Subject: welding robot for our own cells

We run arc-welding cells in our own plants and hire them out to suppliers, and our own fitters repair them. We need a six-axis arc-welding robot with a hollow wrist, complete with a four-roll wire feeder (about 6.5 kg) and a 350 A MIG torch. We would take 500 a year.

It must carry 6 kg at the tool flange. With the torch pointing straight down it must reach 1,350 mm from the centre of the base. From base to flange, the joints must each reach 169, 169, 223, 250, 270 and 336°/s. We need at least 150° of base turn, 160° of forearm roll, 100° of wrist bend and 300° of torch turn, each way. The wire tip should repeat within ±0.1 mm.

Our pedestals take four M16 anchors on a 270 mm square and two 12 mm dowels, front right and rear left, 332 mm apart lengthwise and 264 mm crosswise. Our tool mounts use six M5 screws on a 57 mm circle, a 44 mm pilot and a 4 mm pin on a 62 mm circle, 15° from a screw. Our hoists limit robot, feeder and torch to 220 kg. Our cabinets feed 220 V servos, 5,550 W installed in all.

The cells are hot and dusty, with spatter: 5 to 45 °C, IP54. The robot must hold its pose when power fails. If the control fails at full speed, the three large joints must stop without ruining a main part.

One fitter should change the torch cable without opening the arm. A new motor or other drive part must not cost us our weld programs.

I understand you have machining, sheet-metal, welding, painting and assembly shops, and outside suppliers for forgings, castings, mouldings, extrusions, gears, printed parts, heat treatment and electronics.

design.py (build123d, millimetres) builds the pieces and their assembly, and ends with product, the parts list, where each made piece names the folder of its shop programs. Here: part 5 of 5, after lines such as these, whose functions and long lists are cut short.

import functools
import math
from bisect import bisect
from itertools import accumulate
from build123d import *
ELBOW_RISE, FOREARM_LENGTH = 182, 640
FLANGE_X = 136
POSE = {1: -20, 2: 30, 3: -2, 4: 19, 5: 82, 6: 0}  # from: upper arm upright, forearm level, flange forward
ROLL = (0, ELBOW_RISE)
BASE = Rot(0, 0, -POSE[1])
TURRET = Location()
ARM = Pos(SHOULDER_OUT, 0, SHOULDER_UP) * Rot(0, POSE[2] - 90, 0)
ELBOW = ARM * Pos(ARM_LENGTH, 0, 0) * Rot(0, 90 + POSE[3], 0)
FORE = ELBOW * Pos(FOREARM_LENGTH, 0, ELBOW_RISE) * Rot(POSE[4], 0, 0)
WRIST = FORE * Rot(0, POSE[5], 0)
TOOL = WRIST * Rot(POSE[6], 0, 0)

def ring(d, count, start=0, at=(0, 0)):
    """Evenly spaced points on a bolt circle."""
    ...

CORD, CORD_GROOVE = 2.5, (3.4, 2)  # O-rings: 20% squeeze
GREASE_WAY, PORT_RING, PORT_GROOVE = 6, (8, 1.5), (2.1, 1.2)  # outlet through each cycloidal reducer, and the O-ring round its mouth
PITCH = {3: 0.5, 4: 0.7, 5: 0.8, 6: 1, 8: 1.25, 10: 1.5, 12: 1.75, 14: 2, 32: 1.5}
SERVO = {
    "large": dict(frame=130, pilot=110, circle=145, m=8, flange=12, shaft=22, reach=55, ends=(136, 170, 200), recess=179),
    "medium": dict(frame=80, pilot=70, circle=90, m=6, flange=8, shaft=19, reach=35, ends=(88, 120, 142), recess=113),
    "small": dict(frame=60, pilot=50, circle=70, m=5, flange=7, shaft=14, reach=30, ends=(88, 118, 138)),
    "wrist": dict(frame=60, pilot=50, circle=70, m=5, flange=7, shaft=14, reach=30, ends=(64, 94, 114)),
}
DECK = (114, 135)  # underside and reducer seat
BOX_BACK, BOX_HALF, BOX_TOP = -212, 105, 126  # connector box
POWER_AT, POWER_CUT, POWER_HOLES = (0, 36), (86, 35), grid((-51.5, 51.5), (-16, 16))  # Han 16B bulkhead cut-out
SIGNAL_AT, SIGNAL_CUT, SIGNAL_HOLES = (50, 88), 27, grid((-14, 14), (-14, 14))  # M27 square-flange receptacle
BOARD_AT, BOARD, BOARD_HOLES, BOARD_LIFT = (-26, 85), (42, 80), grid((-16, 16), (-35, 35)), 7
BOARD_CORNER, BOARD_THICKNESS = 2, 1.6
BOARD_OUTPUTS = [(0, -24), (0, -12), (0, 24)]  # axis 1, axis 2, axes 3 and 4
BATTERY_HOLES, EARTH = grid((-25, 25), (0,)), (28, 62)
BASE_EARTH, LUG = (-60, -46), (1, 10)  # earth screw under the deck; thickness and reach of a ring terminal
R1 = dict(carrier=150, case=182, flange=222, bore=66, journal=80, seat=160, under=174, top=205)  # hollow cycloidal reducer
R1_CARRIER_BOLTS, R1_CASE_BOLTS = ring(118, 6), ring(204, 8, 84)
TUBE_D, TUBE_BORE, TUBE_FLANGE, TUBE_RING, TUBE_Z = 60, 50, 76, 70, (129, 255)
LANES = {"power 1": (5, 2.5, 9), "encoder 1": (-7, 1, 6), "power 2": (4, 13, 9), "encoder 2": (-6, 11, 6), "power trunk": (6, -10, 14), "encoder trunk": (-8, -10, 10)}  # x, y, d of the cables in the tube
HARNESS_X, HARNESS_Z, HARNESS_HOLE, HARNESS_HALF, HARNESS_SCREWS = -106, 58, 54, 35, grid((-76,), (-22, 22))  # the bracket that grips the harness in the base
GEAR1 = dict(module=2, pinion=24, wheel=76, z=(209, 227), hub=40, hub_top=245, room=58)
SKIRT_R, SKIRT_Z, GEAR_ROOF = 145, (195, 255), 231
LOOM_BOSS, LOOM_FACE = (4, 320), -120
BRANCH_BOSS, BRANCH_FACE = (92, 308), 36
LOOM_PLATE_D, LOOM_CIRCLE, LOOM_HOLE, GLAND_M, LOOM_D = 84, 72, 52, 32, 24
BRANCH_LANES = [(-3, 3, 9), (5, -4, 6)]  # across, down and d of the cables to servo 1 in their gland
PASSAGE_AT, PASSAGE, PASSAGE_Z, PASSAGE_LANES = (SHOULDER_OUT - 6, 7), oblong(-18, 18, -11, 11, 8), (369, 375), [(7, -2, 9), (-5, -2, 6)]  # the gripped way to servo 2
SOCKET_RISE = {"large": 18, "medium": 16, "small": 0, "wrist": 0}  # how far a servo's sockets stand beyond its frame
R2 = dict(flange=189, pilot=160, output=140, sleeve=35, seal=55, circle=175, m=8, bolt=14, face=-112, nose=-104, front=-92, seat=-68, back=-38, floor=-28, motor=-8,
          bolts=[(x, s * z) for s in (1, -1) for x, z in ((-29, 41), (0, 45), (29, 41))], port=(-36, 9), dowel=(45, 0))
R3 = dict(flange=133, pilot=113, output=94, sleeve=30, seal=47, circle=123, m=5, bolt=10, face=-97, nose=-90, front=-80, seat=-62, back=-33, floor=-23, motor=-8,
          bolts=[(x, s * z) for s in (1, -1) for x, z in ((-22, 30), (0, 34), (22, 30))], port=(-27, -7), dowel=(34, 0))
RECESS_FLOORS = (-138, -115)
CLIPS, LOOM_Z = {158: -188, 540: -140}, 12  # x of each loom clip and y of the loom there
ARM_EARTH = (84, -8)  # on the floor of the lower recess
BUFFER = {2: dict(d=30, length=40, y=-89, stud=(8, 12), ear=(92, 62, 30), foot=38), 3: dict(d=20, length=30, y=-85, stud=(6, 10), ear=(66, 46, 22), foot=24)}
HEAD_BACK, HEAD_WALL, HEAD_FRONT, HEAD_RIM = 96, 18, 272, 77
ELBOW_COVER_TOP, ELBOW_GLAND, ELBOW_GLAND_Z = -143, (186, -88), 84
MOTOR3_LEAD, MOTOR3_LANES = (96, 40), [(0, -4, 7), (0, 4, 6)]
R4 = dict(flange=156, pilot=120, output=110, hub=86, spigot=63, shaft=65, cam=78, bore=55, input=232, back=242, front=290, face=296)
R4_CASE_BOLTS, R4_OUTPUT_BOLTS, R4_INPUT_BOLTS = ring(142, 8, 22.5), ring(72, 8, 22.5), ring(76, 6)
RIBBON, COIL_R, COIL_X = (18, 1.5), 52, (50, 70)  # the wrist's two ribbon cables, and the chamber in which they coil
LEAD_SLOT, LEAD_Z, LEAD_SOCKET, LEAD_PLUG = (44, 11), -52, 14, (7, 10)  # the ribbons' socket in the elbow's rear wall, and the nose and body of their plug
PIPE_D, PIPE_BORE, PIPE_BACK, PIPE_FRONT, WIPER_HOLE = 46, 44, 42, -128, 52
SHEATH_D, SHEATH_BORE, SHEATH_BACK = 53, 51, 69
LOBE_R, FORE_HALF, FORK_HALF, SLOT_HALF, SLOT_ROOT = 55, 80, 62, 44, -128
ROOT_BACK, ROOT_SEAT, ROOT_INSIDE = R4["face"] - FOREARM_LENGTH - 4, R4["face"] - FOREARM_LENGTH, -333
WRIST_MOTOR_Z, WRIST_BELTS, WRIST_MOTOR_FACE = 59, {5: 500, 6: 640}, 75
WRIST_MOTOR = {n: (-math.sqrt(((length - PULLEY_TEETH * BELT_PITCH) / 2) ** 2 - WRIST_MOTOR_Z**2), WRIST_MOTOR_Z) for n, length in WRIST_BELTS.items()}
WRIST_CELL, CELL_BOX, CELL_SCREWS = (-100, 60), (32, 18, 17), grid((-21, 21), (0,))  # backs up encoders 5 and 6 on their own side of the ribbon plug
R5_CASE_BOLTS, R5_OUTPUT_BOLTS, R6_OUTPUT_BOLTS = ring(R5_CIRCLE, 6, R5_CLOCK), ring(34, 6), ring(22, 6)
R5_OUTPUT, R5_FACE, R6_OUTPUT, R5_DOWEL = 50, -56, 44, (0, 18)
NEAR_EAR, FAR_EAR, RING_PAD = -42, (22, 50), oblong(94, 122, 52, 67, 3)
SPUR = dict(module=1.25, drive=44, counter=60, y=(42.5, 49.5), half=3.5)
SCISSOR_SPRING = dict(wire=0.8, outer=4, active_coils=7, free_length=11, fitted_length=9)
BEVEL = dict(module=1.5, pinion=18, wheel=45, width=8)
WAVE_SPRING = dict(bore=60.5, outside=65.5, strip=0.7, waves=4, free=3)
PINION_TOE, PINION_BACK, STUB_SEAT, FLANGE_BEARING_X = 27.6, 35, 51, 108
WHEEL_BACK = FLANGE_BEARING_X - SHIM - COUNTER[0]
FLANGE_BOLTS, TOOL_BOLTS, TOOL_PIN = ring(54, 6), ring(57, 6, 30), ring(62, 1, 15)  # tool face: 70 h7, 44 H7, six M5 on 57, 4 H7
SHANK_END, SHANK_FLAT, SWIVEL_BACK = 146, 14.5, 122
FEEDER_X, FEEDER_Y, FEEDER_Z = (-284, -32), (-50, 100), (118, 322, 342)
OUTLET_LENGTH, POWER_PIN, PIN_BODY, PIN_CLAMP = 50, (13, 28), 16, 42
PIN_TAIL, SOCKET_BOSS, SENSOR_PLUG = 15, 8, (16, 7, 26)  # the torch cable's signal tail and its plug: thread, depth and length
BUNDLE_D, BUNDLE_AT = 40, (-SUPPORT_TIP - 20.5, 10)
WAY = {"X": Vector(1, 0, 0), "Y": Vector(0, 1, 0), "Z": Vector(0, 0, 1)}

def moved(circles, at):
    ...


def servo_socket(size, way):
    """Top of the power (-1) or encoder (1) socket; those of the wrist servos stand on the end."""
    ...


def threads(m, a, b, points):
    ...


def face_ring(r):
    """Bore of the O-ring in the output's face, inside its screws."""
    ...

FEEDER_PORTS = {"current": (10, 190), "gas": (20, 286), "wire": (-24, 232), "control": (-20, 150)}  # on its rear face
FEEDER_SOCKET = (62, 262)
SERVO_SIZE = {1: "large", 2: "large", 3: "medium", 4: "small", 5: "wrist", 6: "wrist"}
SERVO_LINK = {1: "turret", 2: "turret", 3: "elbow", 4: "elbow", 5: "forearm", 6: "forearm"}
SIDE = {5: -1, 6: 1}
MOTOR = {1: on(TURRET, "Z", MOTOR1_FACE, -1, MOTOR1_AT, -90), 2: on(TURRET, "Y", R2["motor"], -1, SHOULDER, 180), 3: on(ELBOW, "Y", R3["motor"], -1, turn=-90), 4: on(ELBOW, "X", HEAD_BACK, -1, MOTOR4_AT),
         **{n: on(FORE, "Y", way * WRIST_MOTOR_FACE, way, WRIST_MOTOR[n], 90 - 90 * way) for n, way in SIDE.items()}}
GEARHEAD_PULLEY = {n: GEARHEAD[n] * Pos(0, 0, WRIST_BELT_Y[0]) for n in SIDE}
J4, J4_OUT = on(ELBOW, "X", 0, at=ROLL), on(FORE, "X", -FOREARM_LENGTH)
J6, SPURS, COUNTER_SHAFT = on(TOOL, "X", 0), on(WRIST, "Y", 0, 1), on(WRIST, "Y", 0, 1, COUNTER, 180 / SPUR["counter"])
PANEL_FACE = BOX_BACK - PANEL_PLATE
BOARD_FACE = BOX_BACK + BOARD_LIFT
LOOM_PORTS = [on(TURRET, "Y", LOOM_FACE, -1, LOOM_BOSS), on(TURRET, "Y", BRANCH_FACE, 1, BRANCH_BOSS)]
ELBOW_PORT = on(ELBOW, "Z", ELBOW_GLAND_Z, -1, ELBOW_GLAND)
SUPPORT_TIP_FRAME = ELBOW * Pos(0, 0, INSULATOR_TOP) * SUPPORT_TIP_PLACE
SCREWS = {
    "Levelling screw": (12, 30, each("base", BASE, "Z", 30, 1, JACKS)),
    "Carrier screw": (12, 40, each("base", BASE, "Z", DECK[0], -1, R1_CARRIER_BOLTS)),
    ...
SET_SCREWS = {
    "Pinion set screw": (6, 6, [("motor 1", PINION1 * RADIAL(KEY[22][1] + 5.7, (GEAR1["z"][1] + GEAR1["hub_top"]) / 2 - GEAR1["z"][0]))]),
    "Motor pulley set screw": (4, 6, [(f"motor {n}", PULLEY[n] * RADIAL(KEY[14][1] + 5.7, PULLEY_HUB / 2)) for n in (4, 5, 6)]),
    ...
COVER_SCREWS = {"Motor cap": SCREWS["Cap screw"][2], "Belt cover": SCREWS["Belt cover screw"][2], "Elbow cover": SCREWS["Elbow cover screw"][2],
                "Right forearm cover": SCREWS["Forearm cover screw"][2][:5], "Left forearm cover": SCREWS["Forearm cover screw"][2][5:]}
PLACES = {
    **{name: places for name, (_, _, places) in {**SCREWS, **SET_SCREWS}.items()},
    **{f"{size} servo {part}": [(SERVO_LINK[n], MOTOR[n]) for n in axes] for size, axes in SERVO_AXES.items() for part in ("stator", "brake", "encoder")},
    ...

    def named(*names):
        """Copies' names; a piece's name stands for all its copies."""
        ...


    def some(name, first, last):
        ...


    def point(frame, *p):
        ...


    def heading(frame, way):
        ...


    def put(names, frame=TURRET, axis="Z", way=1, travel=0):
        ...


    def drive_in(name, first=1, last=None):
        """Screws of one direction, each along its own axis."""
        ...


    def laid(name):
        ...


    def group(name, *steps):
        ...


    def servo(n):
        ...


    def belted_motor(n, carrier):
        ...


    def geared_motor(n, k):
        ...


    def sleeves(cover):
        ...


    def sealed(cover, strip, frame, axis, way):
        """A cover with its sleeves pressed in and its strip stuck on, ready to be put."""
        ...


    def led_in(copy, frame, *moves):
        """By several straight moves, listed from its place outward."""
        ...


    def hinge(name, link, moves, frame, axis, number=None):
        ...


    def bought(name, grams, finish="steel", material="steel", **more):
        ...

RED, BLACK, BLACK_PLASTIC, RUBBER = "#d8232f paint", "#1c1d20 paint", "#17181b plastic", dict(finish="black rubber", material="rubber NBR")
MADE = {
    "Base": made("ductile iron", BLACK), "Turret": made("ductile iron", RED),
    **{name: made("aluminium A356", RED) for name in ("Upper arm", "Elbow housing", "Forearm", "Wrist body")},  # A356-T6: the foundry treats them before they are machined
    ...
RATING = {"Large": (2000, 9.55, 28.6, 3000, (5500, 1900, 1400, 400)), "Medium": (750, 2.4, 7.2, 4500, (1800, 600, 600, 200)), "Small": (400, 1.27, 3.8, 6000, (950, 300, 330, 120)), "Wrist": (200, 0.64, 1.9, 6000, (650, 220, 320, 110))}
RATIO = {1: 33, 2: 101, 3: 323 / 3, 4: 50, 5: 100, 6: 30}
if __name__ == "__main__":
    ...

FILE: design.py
    UNIT = {1: "hollow cycloidal reducer 50C 33:1 490 N m with main bearings and centre gear", 2: "compact cycloidal reducer 80N 101:1 784 N m with main bearings and input gear",
            3: "compact cycloidal reducer 25N 107.67:1 245 N m with main bearings and input gear", 4: "large-bore flat strain wave reducer FBS-32 50:1 43 N m, bore 55, with crossed-roller and input bearings",
            5: "high-torque strain wave gearbox size 17 100:1 31 N m with crossed-roller bearing", 6: "strain wave gearbox size 17 30:1 8.8 N m with crossed-roller bearing"}
    BEARINGS = {"Centre": ("ball bearing 6814 70x90x10", 135), "Roll": ("ball bearing 6813-2RS 65x85x10", 130), "Ear": ("ball bearing 6812-2RS C3 60x78x10", 105), "Pinion": ("BEARING 6804", 18), "Stub": ("BEARING 6800", 5), "Flange": ("crossed-roller bearing RB6013 60x90x13", 300)}
    BOUGHT = {
        **{name: {"bought": f"ISO4762 M{m}x{length}", "finish": "zinc steel"} for name, (m, length, _) in SCREWS.items()},
        **{name: {"bought": f"ISO4026 M{m}x{length}"} for name, (m, length, _) in SET_SCREWS.items()},
        **{f"{size} servo {part}": bought(f"AC servo motor {SERVO[size.lower()]['frame']} frame 220 V {watts} W {rated} N m with 24 V brake and absolute encoder", grams, finish)
           for size, (watts, rated, _, _, weights) in RATING.items() for part, grams, finish in zip(("stator", "rotor", "brake", "encoder"), weights, (BLACK, "steel", BLACK, BLACK_PLASTIC))},
        **{f"{name} bearing {ring_}": bought(label, round(grams * share)) for name, (label, grams) in BEARINGS.items() for ring_, share in (("inner", 0.35), ("outer", 0.65))},
        "Reducer 1 case": bought(UNIT[1], 5800), "Reducer 1 carrier": bought(UNIT[1], 6800, threads=threads(12, DECK[1], DECK[1] + 24, R1_CARRIER_BOLTS)), "Centre gear": bought(UNIT[1], 2000),
        **{name: piece for n, r, grams in ((2, R2, (3400, 5900, 400)), (3, R3, (1500, 2300, 220))) for name, piece in (
            (f"Reducer {n} case", bought(UNIT[n], grams[0])), (f"Reducer {n} input gear", bought(UNIT[n], grams[2])),
            (f"Reducer {n} output", bought(UNIT[n], grams[1], threads=threads(r["bolt"], r["face"], r["face"] + 2 * r["bolt"], r["bolts"]))))},
        "Reducer 4 case": bought(UNIT[4], 1700, "blackened steel"), "Reducer 4 output": bought(UNIT[4], 1000, "blackened steel", threads=threads(6, R4["face"], R4["face"] - 14, R4_OUTPUT_BOLTS)),
        "Reducer 4 wave generator": bought(UNIT[4], 600, threads=threads(4, R4["input"], R4["back"] - 1, R4_INPUT_BOLTS)),
        **{f"Gearhead {n} {part}": bought(UNIT[n], grams) for n in SIDE for part, grams in (("case", 430), ("wave generator", 80))},
        "Gearhead 5 output": bought(UNIT[5], 220, threads=threads(5, -R5_FACE, 11 - R5_FACE, R5_OUTPUT_BOLTS)), "Gearhead 6 output": bought(UNIT[6], 220, threads=threads(4, SPUR["y"][1], SPUR["y"][1] + 11, R6_OUTPUT_BOLTS)),
        "Bevel pinion": bought("bevel gear module 1.5, 18 teeth, hardened, ground and lapped as a pair, D-bore 10", 35),
        "Bevel wheel": bought("bevel gear module 1.5, 45 teeth, hardened, ground and lapped as a pair, bore 48", 210, threads=threads(3, WHEEL_BACK, WHEEL_BACK - 13, FLANGE_BOLTS)),
        "Insulator washer": {"bought": "ISO7089 M6"}, "Dowel": {"bought": "ISO2338 4x10"}, "Stand-off": {"bought": "STANDOFF M3x12"}, "Insulator nut": {"bought": "ISO7040 M6"}, "Levelling nut": {"bought": "ISO4035 M12"},
        "Shoulder washer": bought("hardened washer 15x28x2.5", 9, "blackened steel"), "Elbow washer": bought("hardened washer 10.5x20x2", 4, "blackened steel"), "Wrist washer": bought("hardened washer 5.3x10x1", 0.4, "blackened steel"),
        "Sealing washer": bought("bonded sealing washer 6.2x10x1", 0.4, "zinc steel"), "Cover sleeve": bought("knurled flanged compression limiter 4.3x5.8x4", 0.5, "zinc steel"), "Joint dowel": {"bought": "ISO2338 8x20"},
        **{name: bought(f"hexagon socket screw plug M{m} with thread sealant", grams, "zinc steel", threads=[{"male": True, "d": m, "pitch": PITCH[m], "from": [0, 0, 0], "to": [0, 0, -m]}]) for name, m, grams in (("Drain plug", 10, 5), ("Wrist plug", 6, 1))},
        **{name: bought(f"polyurethane rubber buffer {b['d']}x{b['length']} 90 Shore A with M{b['stud'][0]} steel stud", grams, "black rubber", "rubber PU",
                        threads=[{"male": True, "d": b["stud"][0], "pitch": PITCH[b["stud"][0]], "from": [0, 0, 0], "to": [0, 0, -b["stud"][1]]}])
           for name, b, grams in (("Shoulder buffer", BUFFER[2], 50), ("Elbow buffer", BUFFER[3], 18))},
        "Port O-ring": {"bought": "ORING {}x{}".format(*PORT_RING), **RUBBER}, "Tail seal": bought("rotary shaft seal 45x52x4 NBR, two lips", 3, **RUBBER),
        "Wave spring": bought("wave spring washer {bore}x{outside}x{strip}, {free} high when free".format(**WAVE_SPRING), 2.7, "blackened steel", "spring steel", flexible=True),
        "Earth terminal": bought("toothed ring terminal 4.3, 2.5 mm2", 1, "zinc steel", "copper"), "Bundle tie": bought("cable tie 4.8x300", 2, "white plastic", "PA6"),
        **{name: bought("self-adhesive EPDM foam strip 3x2", 1, "black rubber", "foam") for name in ("Motor cap strip", "Belt cover strip", "Elbow cover strip", "Forearm cover strip")},
        **{name: {"bought": f"ORING {bore}x{CORD}", **RUBBER} for name, bore in (("Tube O-ring", TUBE_RING), ("Output 2 O-ring", face_ring(R2)), ("Output 3 O-ring", face_ring(R3)))},
        **{name: bought(f"timing belt HTD {length}-5M-9", round(length * 0.035), "black rubber", "rubber CR") for name, length in (("Roll belt", 350), ("Axis 5 belt", WRIST_BELTS[5]), ("Axis 6 belt", WRIST_BELTS[6]))},
        **{f"Reducer {n} O-ring": {"bought": f"ORING {bore - 4}x{CORD}", **RUBBER} for n, bore in ((1, R1["case"]), (2, R2["pilot"]), (3, R3["pilot"]), (4, R4["pilot"]))},
        **{name: bought(f"rotary shaft seal DIN 3760 {size} NBR", grams, **RUBBER) for name, size, grams in (("Tube seal", "60x75x8", 20), ("Motor 2 seal", "35x55x8", 16), ("Motor 3 seal", "30x47x8", 12), ("Flange seal", "70x85x8", 24))},
        "Harness grip": bought("slit multi-cable grommet and cord grip for a 54 hole", 22, **RUBBER), "Passage grip": bought("slit two-cable grommet and cord grip for a 36x22 hole", 6, **RUBBER),
        "Harness bush": bought("rounded cable bush 44x50 with flange", 9, BLACK_PLASTIC, "PA6"),
        "Ear cap": bought("sealing end cap 47x7 NBR with steel insert", 14, **RUBBER), "Pipe bush": bought("rubber bush 44.5x88.5x7", 36, **RUBBER), "Motor 3 grommet": bought("two-hole rubber grommet for a 20 hole", 3, **RUBBER),
        "Pipe wiper": bought("flanged lip wiper for a 46 pipe in a 52 hole, NBR with steel insert", 5, **RUBBER), "Flange bush": bought("rubber cable bush 38x46.6x7.5", 5, **RUBBER),
        "Ribbon socket": bought("keyed socket, 24 pins, 600 V 5 A, in a rubber grommet for a 44x11 slot", 9, **RUBBER), "Ribbon plug": bought("keyed plug with cord grip, 24 pins, 600 V 5 A", 7, BLACK_PLASTIC, "PA6"),
        "Wrist battery": bought("encoder battery holder with 3.6 V lithium primary cell and fuse", 18, BLACK_PLASTIC, "ABS"),
        **{name: bought(f"cable gland M32x1.5{seal}", 45, "#d8d5c8 plastic", "PA6", threads=[{"male": True, "d": GLAND_M, "pitch": 1.5, "from": [0, 0, 0], "to": [0, 0, -11]}])
           for name, seal in (("Gland", ""), ("Branch gland", " with a two-hole seal"))},
        "Gland nut": bought("gland lock nut M32x1.5", 6, "#d8d5c8 plastic", "PA6", threads=threads(GLAND_M, 0, 6, [(0, 0)])),
        "Grease nipple": bought("grease nipple DIN 71412 A M6", 3, "zinc steel", threads=[{"male": True, "d": 6, "pitch": 1, "from": [0, 0, 0], "to": [0, 0, -6]}]),
        "Stop buffer": bought("polyurethane rubber sleeve 25x50x54", 95, "black rubber", "rubber PU"),
        "Power socket": bought("heavy-duty bulkhead connector 16B, 40 pins + PE, 500 V 16 A", 300, "grey paint", "aluminium A380"),
        "Encoder socket": bought("keyed round signal connector M27, 26 pins, screened, square flange", 70, "zinc steel", "zinc"),
        "Battery box": bought("encoder battery box with 3.6 V lithium primary cell and fuse", 110, BLACK_PLASTIC, "ABS"),
        "Wire feeder": bought("four-roll pulse MIG wire feeder 24 V 80 W with gas valve", 6500, "#45484c paint", threads=[
            {"male": False, "d": 20, "pitch": 1.5, "from": [FEEDER_X[1], *ROLL], "to": [FEEDER_X[1] - 12, *ROLL]},
            {"male": True, "d": SENSOR_PLUG[0], "pitch": 1, "from": [FEEDER_X[1] + SOCKET_BOSS, *FEEDER_SOCKET], "to": [FEEDER_X[1] + SOCKET_BOSS + SENSOR_PLUG[1], *FEEDER_SOCKET]}]),
        "Sensor plug": bought("keyed round plug M16, 2 pins, 24 V", 14, BLACK_PLASTIC, "zinc", threads=[{"male": False, "d": SENSOR_PLUG[0], "pitch": 1, "from": [0, 0, 0], "to": [0, 0, SENSOR_PLUG[1] + 0.5]}]),
        "Feeder outlet": bought("power-pin torch adapter M20x1.5", 150, "brass", "brass C360",
                                threads=[{"male": True, "d": 20, "pitch": 1.5, "from": [0, 0, 0], "to": [0, 0, -10]}, {"male": False, "d": 6, "pitch": 1, "from": [0, 13, PIN_CLAMP], "to": [0, POWER_PIN[0] / 2, PIN_CLAMP]}]),
        "Power pin": bought("power pin of the torch cable, 350 A, with two-core signal tail", 75, BLACK_PLASTIC, "brass C360"),
        **{name: bought("through-arm MIG torch 350 A with shock sensor and endless swivel", *words)
           for name, words in (("Shock sensor", (935, "aluminium", "aluminium 6061-T6")), ("Sensor bellows", (15, "black rubber", "silicone")), ("Torch neck", (300, "#2b2f36 paint", "copper")), ("Torch swivel", (110, "brass", "brass C360")))},
    }
    for size in ("large", "medium"):
        BOUGHT[f"{size.capitalize()} servo rotor"]["threads"] = threads(6, SERVO[size]["reach"], SERVO[size]["reach"] - 14, [(0, 0)])

    BODIES = {"base": []}
    for name, places in PLACES.items():
        for copy, (body, _) in zip(named(name), places):
            BODIES.setdefault(body, []).append(copy)

    FRAMES = {"base": BASE, "turret": TURRET, "upper arm": ARM, "elbow": ELBOW, "forearm": FORE, "wrist": WRIST, "flange": TOOL, "swivel": TOOL}

    def via(link, *corners):
        return [(link, (FRAMES[link] * Pos(*p)).position) for p in corners]

    def plug(n, way, straight):
        """The last run into the power (-1) or encoder (1) socket of a servo; raised sockets open toward its flange."""
        top = MOTOR[n] * Pos(*servo_socket(SERVO_SIZE[n], way))
        ends = [(0, -8, 8 + straight), (0, -8, 8)] if SOCKET_RISE[SERVO_SIZE[n]] else [(0, 0, -straight) if n in SIDE else (0, straight, 0), (0, 0, 0)]
        return [(SERVO_LINK[n], (top * Pos(*p)).position) for p in ends]

    def cable(d, finish, corners, bend=400):
        """Straight runs from corner to corner, each corner rounded as widely as its two legs allow."""
        legs = [b - a for (_, a), (_, b) in zip(corners, corners[1:])]
        turns = [0, *(math.tan(math.radians(a.get_angle(b)) / 2) for a, b in zip(legs, legs[1:])), 0]
        room = [bend, *(min(bend, leg.length / max(a + b, 1e-6)) for leg, a, b in zip(legs, turns, turns[1:])), bend]
        cut = [turn * min(a, b) for turn, a, b in zip(turns, room, room[1:])]
        marks = [(link, p + leg.normalized() * step, leg.normalized()) for k, leg in enumerate(legs) for (link, p), step in zip(corners[k:k + 2], (cut[k], -cut[k + 1]))]
        marks = [marks[0], *(m for m, after in zip(marks[1:], marks[2:]) if min((m[1] - after[1]).length, (m[1] - marks[0][1]).length) > 1), marks[-1]]
        return {"d": d, "finish": finish, "through": [[link, [round(v, 2) for v in p], [round(v, 4) for v in way]] for link, p, way in marks]}

    def riser(name, y, z, *rest):
        """From a base socket by the harness grip up the guide tube, and on in a free loop that feeds its twist."""
        *lane, d = LANES[name]
        grip = (lane[1], HARNESS_Z - lane[0])
        rise = via("base", (INSERT, y, z), (INSERT + 26, y, z), (HARNESS_X - 28, *grip), (HARNESS_X, *grip), (*lane, grip[1]), (*lane, TUBE_Z[0])) + via("turret", (*lane, TUBE_Z[1] + 11))
        return cable(d, POWER if "power" in name else SIGNAL, rise + [corner for run in rest for corner in run], 3.2 * d)

    def from_loom(du, dv, z):
        return via("elbow", *((ELBOW_GLAND[0] + du, ELBOW_GLAND[1] + dv, height) for height in (ELBOW_GLAND_Z + 11, z)))

    def ribbon(n, layer):
        """To a wrist servo. It lies still on the guide pipe, taped to it; some four turns in the tray wind in and out like a clock spring, good for 210 degrees each way."""
        side, x, outer, inner = -SIDE[n], sum(COIL_X) / 2 - 2, COIL_R - 3 + layer, SHEATH_D / 2 + 2.2
        polar = lambda r, angle: (x, r * math.cos(math.radians(angle)), ELBOW_RISE + r * math.sin(math.radians(angle)))
        z, end = ELBOW_RISE + LEAD_Z - layer, 1350 + 90 * side + POSE[4] - 45
        lead = via("elbow", (HEAD_BACK - LEAD_PLUG[1], 0, z), (x, 0, z))
        angles = [-60 + (end + 60) * k / 48 for k in range(49)]
        coil = via("elbow", *(polar(max(outer - (a + 60) / 360 * COIL_PITCH, inner), a) for a in angles))
        motor_x, along = WRIST_MOTOR[n][0], side * (PIPE_D / 2 + 1.1)
        run = via("forearm", (x - FOREARM_LENGTH, side * 27, side * -9), (x - FOREARM_LENGTH, along, 0), (ROOT_INSIDE + 14, along, 0), (motor_x - 24, along, 0), (motor_x, side * 29, 14), (motor_x, side * 29, 30), (motor_x, side * 61, 30))
        return cable(RIBBON[1], "grey rubber", lead + coil + run + plug(n, side, 12), 60)

    def feeder_port(name, straight):
        return via("elbow", *((FEEDER_X[0] - 12 - out, *FEEDER_PORTS[name]) for out in (0, straight)))

    POWER, SIGNAL, SLEEVE, HOSE = "#e06a1c rubber", "#2f7d4a rubber", "#ddd6c2 rubber", "black rubber"
    INSERT, COIL_PITCH, TAIL_X = PANEL_FACE + 16, 5, FEEDER_X[1] + OUTLET_LENGTH + PIN_BODY / 2
    in_bundle = lambda dy, dz, *ahead: [("elbow", (SUPPORT_TIP_FRAME * Pos(BUNDLE_AT[0] - dz, BUNDLE_AT[1] + dy, z)).position) for z in ahead]
    (PORT_X, PORT_Z), ((LOW_CLIP, LOW_Y), (HIGH_CLIP, HIGH_Y)) = LOOM_BOSS, CLIPS.items()
    (POWER_X, POWER_Z), (SIGNAL_X, SIGNAL_Z) = ((BRANCH_BOSS[0] + u, BRANCH_BOSS[1] - v) for u, v, _ in BRANCH_LANES)
    (POWER2_X, PASSAGE_Y, _), (SIGNAL2_X, _, _) = moved(PASSAGE_LANES, PASSAGE_AT)
    (_, POWER3, _), (_, SIGNAL3, _) = MOTOR3_LANES
    SLACK = [(-FOREARM_LENGTH + 70 + 21.5 * k, *ring(2 * min(11, 2.75 * k, 2.75 * (20 - k)), 8)[k % 8]) for k in range(21)]
    CABLES = [
        # Power with brake, and encoder, to servos 1 and 2; and both trunks to the loom. Loose cores in braided sleeves, each free for 0.6 m or more between its grips: under 280 degrees a metre
        riser("power 1", 4, POWER_AT[1], via("turret", (5, 2.5, 404), (POWER_X - 8, -5, 404), (POWER_X, -5, POWER_Z), (POWER_X, 118, POWER_Z), (62, 122, 366)), plug(1, -1, 42)),
        riser("encoder 1", 55, 89, via("turret", (-7, 1, 420), (66, -12, 420), (SIGNAL_X, -14, 356), (SIGNAL_X, -4, SIGNAL_Z), (SIGNAL_X, 102, SIGNAL_Z)), plug(1, 1, 80)),
        riser("power 2", 20, POWER_AT[1], via("turret", (4, 13, 402), (70, 12, 402), (112, 11, 326), (POWER2_X, PASSAGE_Y, 332), (POWER2_X, PASSAGE_Y, 402)), plug(2, -1, 90)),
        riser("encoder 2", 55, 80, via("turret", (-6, 11, 414), (76, 12, 414), (117, 11, 337), (SIGNAL2_X, PASSAGE_Y, 342), (SIGNAL2_X, PASSAGE_Y, 396)), plug(2, 1, 90)),
        riser("power trunk", -14, POWER_AT[1], via("turret", (6, -10, 388), (-92, -16, 388), (-92, -24, 286), (PORT_X, -28, PORT_Z - 5.3), (PORT_X, -76, PORT_Z - 5.3), (PORT_X, LOOM_FACE + 8, PORT_Z - 5.3))),
        riser("encoder trunk", 47, 95, via("turret", (-8, -10, 374), (-78, -16, 374), (-78, -26, 303), (PORT_X, -30, PORT_Z + 7), (PORT_X, -76, PORT_Z + 7), (PORT_X, LOOM_FACE + 8, PORT_Z + 7))),
        # The sleeved loom: a loop for axis 2, up inside the upper arm, a loop for axis 3
        cable(LOOM_D, SLEEVE, via("turret", (PORT_X, LOOM_FACE + 8, PORT_Z), (PORT_X, LOOM_FACE - 30, PORT_Z), (PORT_X, -214, PORT_Z), (94, -254, 364), (150, -323, 261), (271, -311, 325))
              + via("upper arm", (100, -202, 15), *((x, LOW_Y, LOOM_Z) for x in (144, LOW_CLIP, 330)), *((x, HIGH_Y, LOOM_Z) for x in (505, HIGH_CLIP, 578)), (634, -214, 25), (596, -301, -53), (553, -239, -152))
              + via("elbow", (148, -111, -104), *((*ELBOW_GLAND, z) for z in (26, ELBOW_GLAND_Z - 28, ELBOW_GLAND_Z + 11)))),
        # From the loom's end, where they plug in under the elbow cover, to servos 3 to 6; the plugs are not drawn
        cable(7, POWER, from_loom(-2, 7, 124) + via("elbow", (180, -8, 118), (MOTOR3_LEAD[0], -8, MOTOR3_LEAD[1] - POWER3), (MOTOR3_LEAD[0], 60, MOTOR3_LEAD[1] - POWER3)) + plug(3, -1, 22), 26),
        cable(6, SIGNAL, from_loom(6, 6, 118) + via("elbow", (190, -17, 112), (MOTOR3_LEAD[0], -17, MOTOR3_LEAD[1] - SIGNAL3), (MOTOR3_LEAD[0], 56, MOTOR3_LEAD[1] - SIGNAL3)) + plug(3, 1, 22), 22),
        cable(5, POWER, from_loom(1, -7, 118) + plug(4, -1, 14)),
        cable(5, SIGNAL, from_loom(8, -2, 114) + plug(4, 1, 14)),
        cable(7, POWER, from_loom(-8, -3, 139) + via("elbow", (168, -30, 140), *((x, 0, ELBOW_RISE + LEAD_Z) for x in (148, HEAD_BACK + LEAD_SOCKET)))),
        ribbon(5, 0.8), ribbon(6, -0.8),
        *(cable(RIBBON[1], "grey rubber", via("forearm", (WRIST_MOTOR[n][0], -way * 61, 40)) + plug(n, way, 12)) for n, way in SIDE.items()),  # each ribbon forks to its second plug
        # Earth, the base's backup cell through its board, and the forearm's to encoder 5 and, between the two servos, to encoder 6
        cable(3, "#c9c92a rubber", via("base", *((x, EARTH[0] + LUG[1], z) for x, z in ((INSERT, POWER_AT[1]), (INSERT + 14, POWER_AT[1]), (INSERT + 14, EARTH[1]), (BOX_BACK + 4, EARTH[1]))))),
        cable(3, "#c9c92a rubber", via("base", (INSERT, -38, 46), (INSERT + 30, -38, 46), (INSERT + 60, BASE_EARTH[1], 46), *((BASE_EARTH[0] + LUG[1], BASE_EARTH[1], z) for z in (46, DECK[0] - 4)))),
        cable(3, "#c9c92a rubber", via("upper arm", (140, LOW_Y + 10, LOOM_Z - 4), *((ARM_EARTH[0] + LUG[1], RECESS_FLOORS[0] - up, ARM_EARTH[1]) for up in (24, 4)))),
        cable(3, "red rubber", via("base", (PANEL_FACE, *BOARD_AT), (BOARD_FACE, *BOARD_AT))),
        *(cable(3, "red rubber", via("base", *((x, BOARD_AT[0] - v, BOARD_AT[1] + u) for x in (BOARD_FACE + BOARD_THICKNESS, INSERT + out)), *((x, SIGNAL_AT[0] - 8, SIGNAL_AT[1] + out - 29) for x in (INSERT + out, INSERT))))
          for (u, v), out in zip(BOARD_OUTPUTS, (20, 24, 28))),
        cable(2, "red rubber", via("forearm", (WRIST_CELL[0] - CELL_BOX[0] / 2, FORE_HALF + 8, WRIST_CELL[1] + 6), (WRIST_MOTOR[5][0] + 18, FORE_HALF + 5, 70), (WRIST_MOTOR[5][0] + 18, 62, 70)) + plug(5, 1, 12)),
        cable(2, "red rubber", via("forearm", (WRIST_CELL[0] - CELL_BOX[0] / 2, FORE_HALF + 3, WRIST_CELL[1] + 6), *((WRIST_MOTOR[5][0] + 16, y, z) for y, z in ((FORE_HALF + 5, 74), (62, 74), (44, 83))),
                                   *(((WRIST_MOTOR[5][0] + WRIST_MOTOR[6][0]) / 2, y, 83) for y in (44, -61))) + plug(6, 1, 12)),
        # Torch cable through axes 4 to 6, in its own wear sleeve; it waves in the pipe by what a straight wrist needs. Only axis 4 twists it, 250 degrees a metre. Then the sensor's two leads, and the cable's signal tail to the feeder
        cable(22, HOSE, via("elbow", (FEEDER_X[1] + OUTLET_LENGTH + PIN_BODY, *ROLL)) + via("forearm", *SLACK, (0, 0, 0)) + via("swivel", (SWIVEL_BACK, 0, 0)), 72),
        cable(4, HOSE, via("flange", (308, -14, -36), (326, -14, -36), (328, -38, -2), (305, -24, 40), (272, 12, 46), (264, 14, 23.7))),
        cable(4, HOSE, via("flange", (262, -14, -36), (238, -14, -36), (205, -42, -12), (180, -40, 22), (174.5, -16, 13.6))),
        cable(6, HOSE, via("elbow", (TAIL_X, 0, ELBOW_RISE + PIN_TAIL), (TAIL_X, 0, 254), (107, 9, 294), (93, 69, 302), (16, *FEEDER_SOCKET), (FEEDER_X[1] + SOCKET_BOSS + SENSOR_PLUG[2], *FEEDER_SOCKET))),
        # Welding supplies from the floor: the sleeved bundle with current, gas and control, and the wire conduit
        cable(BUNDLE_D, "#23262b rubber", in_bundle(0, 0, 22, -6, -100) + via("base", *((BASE.inverse() * Pos(*p)).position for p in ((-5, 20, 1142), (-105, 20, 758), (-243, 40, 351), (-330, 90, 20), (-560, 140, 20))))),
        cable(20, HOSE, feeder_port("current", 25) + in_bundle(0, 0, 52, 22)),
        cable(14, "#b9bcbf rubber", feeder_port("gas", 60) + via("elbow", (-420, 20, 286), (-466, 10, 226), (-454, 10, 168))),
        cable(8, HOSE, feeder_port("control", 30) + in_bundle(-12, -10, 42, 22)),
        cable(9, "#55595e rubber", feeder_port("wire", 40) + via("elbow", (-496, -24, 146), (-620, -24, 88), (-790, -24, -24)) + via("base", *((BASE.inverse() * Pos(*p)).position for p in ((-520, 30, 1100), (-600, 160, 4.5), (-760, 200, 4.5))))),
    ]

    product = {
        "name": "Six-axis hollow-wrist arc welding robot",
        "yearly": 500,
        "pieces": {**{name: {"folder": name.lower().replace(" ", "_"), **piece} for name, piece in MADE.items()}, **BOUGHT},
        "bodies": BODIES,
        "joins": [[*named(a, b), how] for a, b, how in (
            ("Tube seal", "Turret", "press"), ("Motor 2 seal", "Turret", "press"), ("Motor 3 seal", "Elbow housing", "press"), ("Flange seal", "Bearing retainer", "press"), ("Ear cap", "Wrist body", "press"),
            ("Harness grip", "Harness bracket", "press"), ("Harness bush-1", "Base", "press"), ("Harness bush-2", "Guide tube", "press"), ("Passage grip", "Turret", "press"),
            ("Motor 3 grommet", "Elbow housing", "press"), ("Ribbon socket", "Elbow housing", "press"), ("Ribbon plug", "Ribbon socket", "press"), ("Pipe bush", "Forearm", "press"), ("Pipe wiper", "Belt cover", "press"), ("Flange bush", "Wrist body", "press"), ("Tail seal", "Wrist body", "press"), ("Stop buffer", "Stop post", "press"),
            ("Pipe flange", "Cable sheath", "glue"), *((half, "Guide pipe", "glue") for half in named("Coil hub")), ("Guide pipe", "Pipe bush", "press"), ("Bundle tie", "Bundle support", "tie"),
            *((sleeve, cover, "press") for cover in COVER_SCREWS for sleeve in sleeves(cover)),
            *((dowel, unit, "press") for dowel, unit in zip(named("Joint dowel", "Dowel-4", "Dowel-5"), ("Reducer 1 carrier", "Reducer 2 output", "Reducer 3 output", "Reducer 4 output", "Gearhead 5 output"))),
            ("Motor cap strip", "Motor cap", "glue"), ("Belt cover strip", "Belt cover", "glue"), ("Elbow cover strip", "Elbow cover", "glue"),
            ("Forearm cover strip-1", "Right forearm cover", "glue"), ("Forearm cover strip-2", "Left forearm cover", "glue"),
            ("Bevel pinion", "Counter gear", "glue"),  # retaining compound takes up the play of the flat
            # One ring of each ball bearing is tight, the other slides into its seat; the ear bearing's tight ring also has retaining compound; screws clamp both rings of the flange bearing
            ("Centre bearing inner", "Centre gear", "press"), ("Roll bearing inner", "Roll shaft", "press"), ("Ear bearing outer", "Gear cover", "press"), ("Pinion bearing inner", "Bevel pinion", "press"), ("Stub bearing inner", "Counter gear", "press"),
            ("Dowel-1", "Wrist body", "press"), ("Dowel-2", "Wrist body", "press"), ("Dowel-3", "Tool flange", "press"), *((copy, "Connector panel", "press") for copy in named("Stand-off")))],
        "joints": [
            hinge("axis 1", "base", "turret", Pos(0, 0, SKIRT_Z[0]), "Z", 1), hinge("axis 2", "turret", "upper arm", ARM * Pos(0, R2["front"], 0), "Y", 2), hinge("axis 3", "upper arm", "elbow", ELBOW * Pos(0, R3["front"], 0), "Y", 3),
            hinge("axis 4", "elbow", "forearm", J4 * Pos(0, 0, R4["front"]), "Z", 4), hinge("axis 5", "forearm", "wrist", WRIST, "Y", 5), hinge("axis 6", "wrist", "flange", J6 * Pos(0, 0, FLANGE_BEARING_X), "Z", 6),
            *(hinge(f"motor {n}", SERVO_LINK[n], f"motor {n}", MOTOR[n], "Z") for n in MOTOR),
            hinge("centre gear", "turret", "centre gear", Pos(0, 0, GEAR1["z"][0]), "Z"), hinge("roll shaft", "elbow", "roll shaft", J4 * Pos(0, 0, HEAD_BACK), "Z"),
            *(hinge(f"input {n}", "forearm", f"input {n}", GEARHEAD_PULLEY[n], "Z") for n in SIDE),
            hinge("counter gear", "wrist", "counter gear", COUNTER_SHAFT * Pos(0, 0, PINION_BACK), "Z"), hinge("drive gear", "wrist", "drive gear", SPURS * Pos(0, 0, FAR_EAR[1]), "Z"),
            hinge("torch swivel", "flange", "swivel", J6 * Pos(0, 0, SHANK_END), "Z"),
        ],
        "couples": [
            {"follows": "centre gear", "drive": "axis 1", "ratio": RATIO[1], "between": named("Centre gear", "Reducer 1 carrier"), "unit": True},
            {"follows": "motor 1", "drive": "centre gear", "ratio": GEAR1["wheel"] / GEAR1["pinion"], "between": named("Turret pinion", "Centre gear")},
            *({"follows": f"motor {n}", "drive": f"axis {n}", "ratio": way * RATIO[n], "between": named(f"Reducer {n} input gear", f"Reducer {n} output"), "unit": True} for n, way in ((2, -1), (3, 1))),
            {"follows": "roll shaft", "drive": "axis 4", "ratio": -RATIO[4], "between": named("Reducer 4 wave generator", "Reducer 4 output"), "unit": True},
            {"follows": "motor 4", "drive": "roll shaft", "between": named("Motor pulley-1", "Hollow pulley"), "belt": "Roll belt-1"},
            {"follows": "input 5", "drive": "axis 5", "ratio": RATIO[5], "between": named("Gearhead 5 wave generator", "Gearhead 5 output"), "unit": True},
            {"follows": "motor 5", "drive": "input 5", "between": named("Motor pulley-2", "Gearhead pulley-1"), "belt": "Axis 5 belt-1"},
            {"follows": "counter gear", "drive": "axis 6", "ratio": -BEVEL["wheel"] / BEVEL["pinion"], "between": named("Bevel pinion", "Bevel wheel")},
            {"follows": "drive gear", "drive": "counter gear", "ratio": -SPUR["counter"] / SPUR["drive"], "between": named("Drive gear-1", "Counter gear")},
            # Gearhead 6 sits on the forearm, so its input also turns 30 times with axis 5
            {"follows": "input 6", "drive": "drive gear", "ratio": -RATIO[6], "between": named("Gearhead 6 wave generator", "Gearhead 6 output"), "unit": True},
            {"follows": "motor 6", "drive": "input 6", "between": named("Motor pulley-3", "Gearhead pulley-2"), "belt": "Axis 6 belt-1"},
        ],
        "springs": [{"copy": copy, "from": [body, point(place, 0, 0, 0)], "to": [body, point(place, 0, 0, SCISSOR_SPRING["fitted_length"])]} for copy, (body, place) in zip(named("Scissor spring"), PLACES["Scissor spring"])],
        # The lesser of motor x ratio x efficiency (0.8 cycloidal, 0.55 to 0.7 strain wave) and the reducer's own rating, on axis 6 that of its bevel pair; each driver's current limit keeps to the peak
        "drives": [{"joint": f"axis {n}", "by": servo(n)[:2], "rated": rated, "peak": peak, "speed": speed, "brake": True, **({"with": "axis 5"} if n == 6 else {})}
                   for n, rated, peak, speed in ((1, 490, 1225, 169), (2, 770, 1960, 169), (3, 205, 612, 223), (4, 43, 92, 250), (5, 31, 70, 270), (6, 20, 40, 336))],
        "tools": [{"on": "Tool flange-1", "at": point(TOOL, FLANGE_X, 0, 0), "payload_kg": 6}],
        # The controller has a cabinet of its own, on 380 V three-phase through a main breaker and a transformer, with a fuse for each rail; its cables plug into the two base sockets.
        # Rails: 220 V three-phase, 16 A, to six servo drivers; 24 V, 5 A, to the brakes; 5 V, 1.5 A, to the encoders; 3.6 V, 1 mA, from the battery box and the wrist battery.
        # Servos 1, 2: a driver each, 10 A rated, limited to 16 and 25 A peak, by two 16 A pins a phase of the power socket (36 of its 40 pins are used) and their own d9 cables (4 x 1.5 + 2 x 0.5 mm2).
        # Servo 3: driver 4 A rated, 12 A peak, by one pin a phase, the power trunk, the loom and a d7 cable (4 x 1 + 2 x 0.3 mm2).
        # Servo 4: driver 2.6 A rated, limited to 3 A peak (1.45 N m), by trunk, loom and a d5 cable (4 x 0.5 + 2 x 0.2 mm2).
        # Servos 5, 6: drivers 1.6 A rated, limited to 2.9 A (1.17 N m) and 1.6 A (0.64 N m, 40 N m at the flange), by trunk, loom, the ribbon plug and a 300 V ribbon each (6 x 0.3 mm2 and two screened pairs).
        # Brakes 1 to 6: a 24 V relay output of each driver, 0.3 to 0.9 A, on the spare pair of its servo's power cable; they close without current.
        # Encoders 1 to 6: 5 V, serial data and backup from each driver's feedback input, by the encoder socket, d6 cables, encoder trunk, loom and ribbons.
        # Backup: the base's cell feeds the battery board, whose three outputs join the pairs of encoders 1 to 4 at the encoder socket. Encoders 5 and 6 have the cell in the forearm, so they keep their count with the ribbon plug out.
        # Earth: from the power socket to a screw on the panel and one in the base, and by the loom to one in the upper arm; the earth core of each servo bonds the link that carries it. No mains core enters the wrist.
        # Welding: 350 A, gas and the feeder's 24 V, 4 A, come from the power source by the bundle; current, gas and wire go on by the torch cable.
        # Shock sensor: a closed 24 V contact, by the swivel's slip rings, two cores of the torch cable, its signal tail and plug, the feeder's front socket and its control cable, to a safety input.
        # Stop: the buttons on pendant and cabinet, the gate and the shock sensor open a two-channel relay that cuts the drivers' contactor and the brakes' 24 V.
        "cables": CABLES,
        # A collet holds each strain-wave unit by its output's pilot while the dowel is pressed in, so the force passes no bearing
        "order": [
            group("turret",
                  put("Turret"), put("Tube seal", TURRET, "Z", -1, 60),
                  group("reducer 1", put(["Reducer 1 carrier", "Reducer 1 case"]), put("Joint dowel-1", TURRET, "Z", -1, 15), laid("Reducer 1 O-ring"), laid("Port O-ring-1"),
                        group("centre gear", put("Centre gear"), put(["Centre bearing inner", "Centre bearing outer"], TURRET, "Z", 1, 15)), put("@centre gear", TURRET, "Z", 1, 50)),
                  put("@reducer 1", TURRET, "Z", -1, 60), drive_in("Reducer 1 screw")),
            put("Base"), put("Levelling nut", BASE, "Z", 1, 10), drive_in("Levelling screw"), put("Earth terminal-2", BASE, "Z", -1, 20), drive_in("Earth screw", 2, 2),
            group("stop", put("Stop post"), put("Stop buffer", BASE, "Z", 1, 60)), put("@stop", BASE, "Z", 1, 45), drive_in("Stop screw"), put("Drain plug", BASE, "Y", 1, 15),
            group("tube", put("Guide tube"), put("Harness bush-2", BASE, "Z", 1, 15)), put("@tube", BASE, "Z", 1, 80), laid("Tube O-ring"), put("@turret", BASE, "Z", 1, 140), drive_in("Carrier screw"),
            put("Harness bush-1", BASE, "Z", -1, 15), group("grip", put("Harness bracket"), put("Harness grip", BASE, "X", -1, 12)), put("@grip", BASE, "Z", -1, 120), drive_in("Harness screw"),
            group("motor 1", put(servo(1)), put("Turret pinion", MOTOR[1], "Z", 1, 45), drive_in("Pinion set screw")), put("@motor 1", TURRET, "Z", 1, 330), drive_in("Motor 1 screw"), put(some("Grease nipple", 5, 6), TURRET, "Y", 1, 15),
            group("reducer 2", put(["Reducer 2 case", "Reducer 2 output"]), laid("Reducer 2 O-ring"), laid("Output 2 O-ring"), laid("Port O-ring-2"), put("Joint dowel-2", ARM, "Y", -1, 15)), put("@reducer 2", TURRET, "Y", -1, 120), drive_in("Reducer 2 screw"),
            led_in("Passage grip-1", TURRET, (0, 0, 30), (0, 110, 0)), put("Motor 2 seal", TURRET, "Y", 1, 130), geared_motor(2, 1), put("@motor 2", TURRET, "Y", 1, 210), drive_in("Motor 2 screw"),
            sealed("Motor cap", "Motor cap strip", TURRET, "Y", 1), put("@motor cap", TURRET, "Y", 1, 110), drive_in("Cap screw"),
            *(step for k, port in enumerate(LOOM_PORTS, 1) for step in (
                group(f"loom port {k}", put(f"Loom plate-{k}"), put(("Gland-1", "Branch gland")[k - 1], port, "Z", 1, 15), put(f"Gland nut-{k}", port, "Z", -1, 15)), put(f"@loom port {k}", port, "Z", 1, 40), drive_in("Loom plate screw", 6 * k - 5, 6 * k))),
            put(some("Grease nipple", 1, 2), TURRET, "X", 1, 15),
            group("upper arm", put("Upper arm"), *(put(copy, place, "Z", 1, 15) for name in ("Shoulder buffer", "Elbow buffer") for copy, (_, place) in zip(named(name), PLACES[name]))),
            put("@upper arm", ARM, "Y", -1, 80), put("Shoulder washer", ARM, "Y", -1, 10), drive_in("Shoulder screw"), drive_in("Arm plug"), drive_in("Blanking screw", 1, 1), drive_in("Blanking screw", 2, 2), put("Earth terminal-3", ARM, "Y", -1, 80), drive_in("Arm earth screw"),
            led_in("Loom clip-1", ARM, (0, 14, 0), (-70, 0, 0), (0, -90, 0)), drive_in("Lower clip screw"), led_in("Loom clip-2", ARM, (0, 2, 0), (56, 0, 0), (0, -90, 0)), drive_in("Upper clip screw"),
            group("elbow",
                  put("Elbow housing"), group("reducer 3", put(["Reducer 3 case", "Reducer 3 output"]), laid("Reducer 3 O-ring"), laid("Output 3 O-ring"), laid("Port O-ring-3"), put("Joint dowel-3", ARM, "Y", -1, 15)),
                  put("@reducer 3", ELBOW, "Y", -1, 120), drive_in("Reducer 3 screw"),
                  put("Motor 3 seal", ELBOW, "Y", 1, 70), geared_motor(3, 2), put("@motor 3", ELBOW, "Y", 1, 140), drive_in("Motor 3 screw"), put("Motor 3 grommet", ELBOW, "Y", 1, 15),
                  put(some("Grease nipple", 3, 4), ELBOW, "X", 1, 12), put("Ribbon socket", ELBOW, "X", -1, 18),
                  group("reducer 4", put(["Reducer 4 output", "Reducer 4 case", "Reducer 4 wave generator"]), put("Dowel-4", FORE, "X", 1, 10), laid("Reducer 4 O-ring"),
                        group("roll shaft", put("Roll shaft"), put(["Roll bearing inner", "Roll bearing outer"], ELBOW, "X", -1, 40)), put("@roll shaft", ELBOW, "X", -1, 20),
                        *(led_in(copy, J4, (0, 0, -17), (u, v, 0)) for copy, (u, v) in zip(named("Roll shaft screw"), R4_INPUT_BOLTS))),
                  put("@reducer 4", ELBOW, "X", 1, 210), drive_in("Reducer 4 screw"),
                  put("Hollow pulley", ELBOW, "X", -1, 30), drive_in("Hollow pulley set screw", 1, 1), drive_in("Hollow pulley set screw", 2, 2),
                  put("Gland-2", ELBOW_PORT, "Z", 1, 15)),
            put("@elbow", ARM, "Y", 1, 110), put("Elbow washer", ARM, "Y", -1, 10), drive_in("Elbow screw"),
            put("Forearm", FORE, "X", 1, 30), group("sheath", put("Pipe flange"), put("Cable sheath", FORE, "X", -1, 15)), put("@sheath", FORE, "X", 1, 660), drive_in("Forearm screw"), put("Pipe bush", FORE, "X", 1, 200),
            group("pipe", put("Guide pipe"), put("Coil hub-1", FORE, "Z", -1, 20), put("Coil hub-2", FORE, "Z", 1, 20)), put("@pipe", FORE, "X", -1, 480),
            belted_motor(4, "Roll motor plate"), put("@motor 4", ELBOW, "X", -1, 170), drive_in("Motor plate screw", 1, 4), laid("Roll belt"),
            {**put("Lower coil tray", ELBOW, "Y", 1, 70), "turn": {"at": point(J4, 0, 0, 0), "axis": heading(J4, WAY["Z"]), "angle": 90}}, put("Upper coil tray", ELBOW, "Z", 1, 70), drive_in("Tray screw"),
            led_in("Ribbon plug-1", ELBOW, (-12, 0, 0), (0, 0, -14), (0, 90, 0)), put("Wrist battery", FORE, "Y", 1, 10), drive_in("Wrist battery screw"),
            group("wrist",
                  put("Wrist body"), put(some("Dowel", 1, 2), WRIST, "Y", 1, 20),
                  group("pinion", put("Counter gear"),
                        group("bevel pinion", put("Bevel pinion"), put(["Pinion bearing inner", "Pinion bearing outer"], WRIST, "Y", 1, 12)), put("@bevel pinion", WRIST, "Y", -1, 20),
                        put(["Stub bearing inner", "Stub bearing outer"], WRIST, "Y", 1, 12)),
                  put("@pinion", WRIST, "Y", 1, 45),
                  group("gear cover", put("Gear cover"), put(["Ear bearing inner", "Ear bearing outer"], WRIST, "Y", -1, 14)),
                  put("@gear cover", WRIST, "Y", 1, 20), drive_in("Gear cover screw"), put("Wrist plug-1", WRIST, "Y", 1, 10), put("Wrist plug-2", WRIST, "Y", -1, 10),
                  put("Flange bush", WRIST, "X", 1, 75), put("Tail seal", WRIST, "X", 1, 60),
                  group("flange", put("Tool flange"), put("Dowel-3", WRIST, "X", 1, 12),
                        group("retainer", put("Bearing retainer"), put("Flange seal", WRIST, "X", 1, 12)), put("@retainer", WRIST, "X", -1, 70),
                        put(["Flange bearing inner", "Flange bearing outer"], WRIST, "X", -1, 60), put("Bevel shim", WRIST, "X", -1, 48), put("Bevel wheel", WRIST, "X", -1, 48), drive_in("Flange screw")),
                  put("@flange", WRIST, "X", 1, 70), drive_in("Retainer screw"), put("Zero block", WRIST, "X", -1, 12), drive_in("Zero block screw")),
            put("@wrist", WRIST, "X", 1, 150),
            group("gearhead 5", put(["Gearhead 5 output", "Gearhead 5 case", "Gearhead 5 wave generator"]), put("Dowel-5", FORE, "Y", 1, 10), put("Gearhead pulley-1", FORE, "Y", -1, 20), drive_in("Gearhead pulley set screw", 1, 1)),
            put("@gearhead 5", FORE, "Y", -1, 35), drive_in("Gearhead screw", 1, 6), put("Wrist washer", FORE, "Y", 1, 10), drive_in("Wrist screw"), put("Wrist plug-3", FORE, "Y", -1, 10),
            group("gearhead 6", put(["Gearhead 6 case", "Gearhead 6 output", "Gearhead 6 wave generator"]), put("Wave spring", FORE, "Y", -1, 25), put("Drive gear", FORE, "Y", -1, 15), put("Scissor spring", FORE, "Y", -1, 10),
                  put("Scissor gear", FORE, "Y", -1, 15), put("Gear keeper", FORE, "Y", -1, 10), drive_in("Drive gear screw"), put("Gearhead pulley-2", FORE, "Y", 1, 20), drive_in("Gearhead pulley set screw", 2, 2)),
            put("@gearhead 6", FORE, "Y", 1, 55), drive_in("Gearhead screw", 7, 12), led_in("Ear cap-1", WRIST, (0, -20, 0), (-90, 0, 0)),
            *(step for k, ((n, way), cover) in enumerate(zip(SIDE.items(), ("Right forearm cover", "Left forearm cover")), 1) for step in (
                belted_motor(n, f"Wrist motor plate-{k}"), put(f"@motor {n}", FORE, "Y", way, 130), drive_in("Motor plate screw", 4 * k + 1, 4 * k + 4), laid(f"Axis {n} belt"),
                sealed(cover, f"Forearm cover strip-{k}", FORE, "Y", way), put("@" + cover.lower(), FORE, "Y", way, 35), drive_in("Forearm cover screw", 5 * k - 4, 5 * k))),
            sealed("Belt cover", "Belt cover strip", ELBOW, "X", -1), put("@belt cover", ELBOW, "X", -1, 45), drive_in("Belt cover screw"), put("Pipe wiper", ELBOW, "X", -1, 12),
            sealed("Elbow cover", "Elbow cover strip", ELBOW, "Y", -1), put("@elbow cover", ELBOW, "Y", -1, 20), drive_in("Elbow cover screw"),
            group("panel",
                  put("Connector panel"), put("Stand-off", BASE, "X", -1, 15), put(["Power socket", "Encoder socket"], BASE, "X", -1, 25), drive_in("Socket screw"), drive_in("Encoder socket screw"),
                  put("Battery box", BASE, "X", -1, 15), drive_in("Battery screw"), put("Earth terminal-1", BASE, "X", 1, 25), drive_in("Earth screw", 1, 1),
                  put("Battery board", BASE, "X", 1, 15), drive_in("Board screw")),
            put("@panel", BASE, "X", -1, 30), drive_in("Panel screw"),
            put("Feeder bracket", ELBOW, "Z", 1, 30), drive_in("Bracket screw"), put("Insulator", ELBOW, "Z", 1, 30), put(some("Insulator washer", 1, 4), ELBOW, "Z", 1, 10), drive_in("Insulator screw"),
            put("Bundle support", ELBOW, "Z", 1, 30), put(some("Insulator washer", 9, 10), ELBOW, "Z", -1, 15), drive_in("Support screw"), put(some("Insulator nut", 5, 6), ELBOW, "Z", 1, 15), drive_in("Lip screw"),
            group("feeder", put("Wire feeder"), put("Feeder outlet", ELBOW, "X", 1, 15)), put("@feeder", ELBOW, "Z", 1, 200), drive_in("Feeder screw"),
            put(some("Insulator washer", 5, 8), ELBOW, "Z", -1, 15), put(some("Insulator nut", 1, 4), ELBOW, "Z", -1, 15), {"put": named("Bundle tie"), "in_place": "tied"},
            put("Torch mount", TOOL, "X", 1, 15), drive_in("Mount screw"), put(["Shock sensor", "Sensor bellows", "Torch neck", "Torch swivel"], TOOL, "X", 1, 55), drive_in("Torch set screw"),
            put("Power pin", ELBOW, "X", 1, 32), drive_in("Power pin screw"), put("Sensor plug", ELBOW, "X", 1, 12),
        ],
        "show": [
            {"move": {"axis 1": 50, "axis 2": -35, "axis 3": -10, "axis 4": -19, "axis 5": -60}, "seconds": 1.3},
            {"move": {"axis 1": -25, "axis 2": 0, "axis 3": 2, "axis 4": 25, "axis 5": 0, "axis 6": 90}, "seconds": 1.5},
            {"move": {"axis 1": 5, "axis 2": 8, "axis 3": -9, "axis 4": -25, "axis 5": 6, "axis 6": -90}, "seconds": 2, "steady": True},
            {"move": {"axis 1": 0, "axis 2": -15, "axis 3": 0, "axis 4": 0, "axis 5": -115, "axis 6": 270}, "seconds": 1},
            {"move": {"axis 2": 0, "axis 5": 0, "axis 6": 0}, "seconds": 1},
        ],
        "stands": False,
        "mounted": ["Base-1"],
        # IP54 holds with the base bolted down on its plate. Flange sealant under the steel plates, servo and gearhead flanges, gear cover and retainer is not drawn
        "spec": {"grams": 191000, "volts": 220, "watts": 5550, "ip": 54, "mates": [["Base-1", "holes 270"], ["Tool flange-1", "PCD 57"]]},
    }
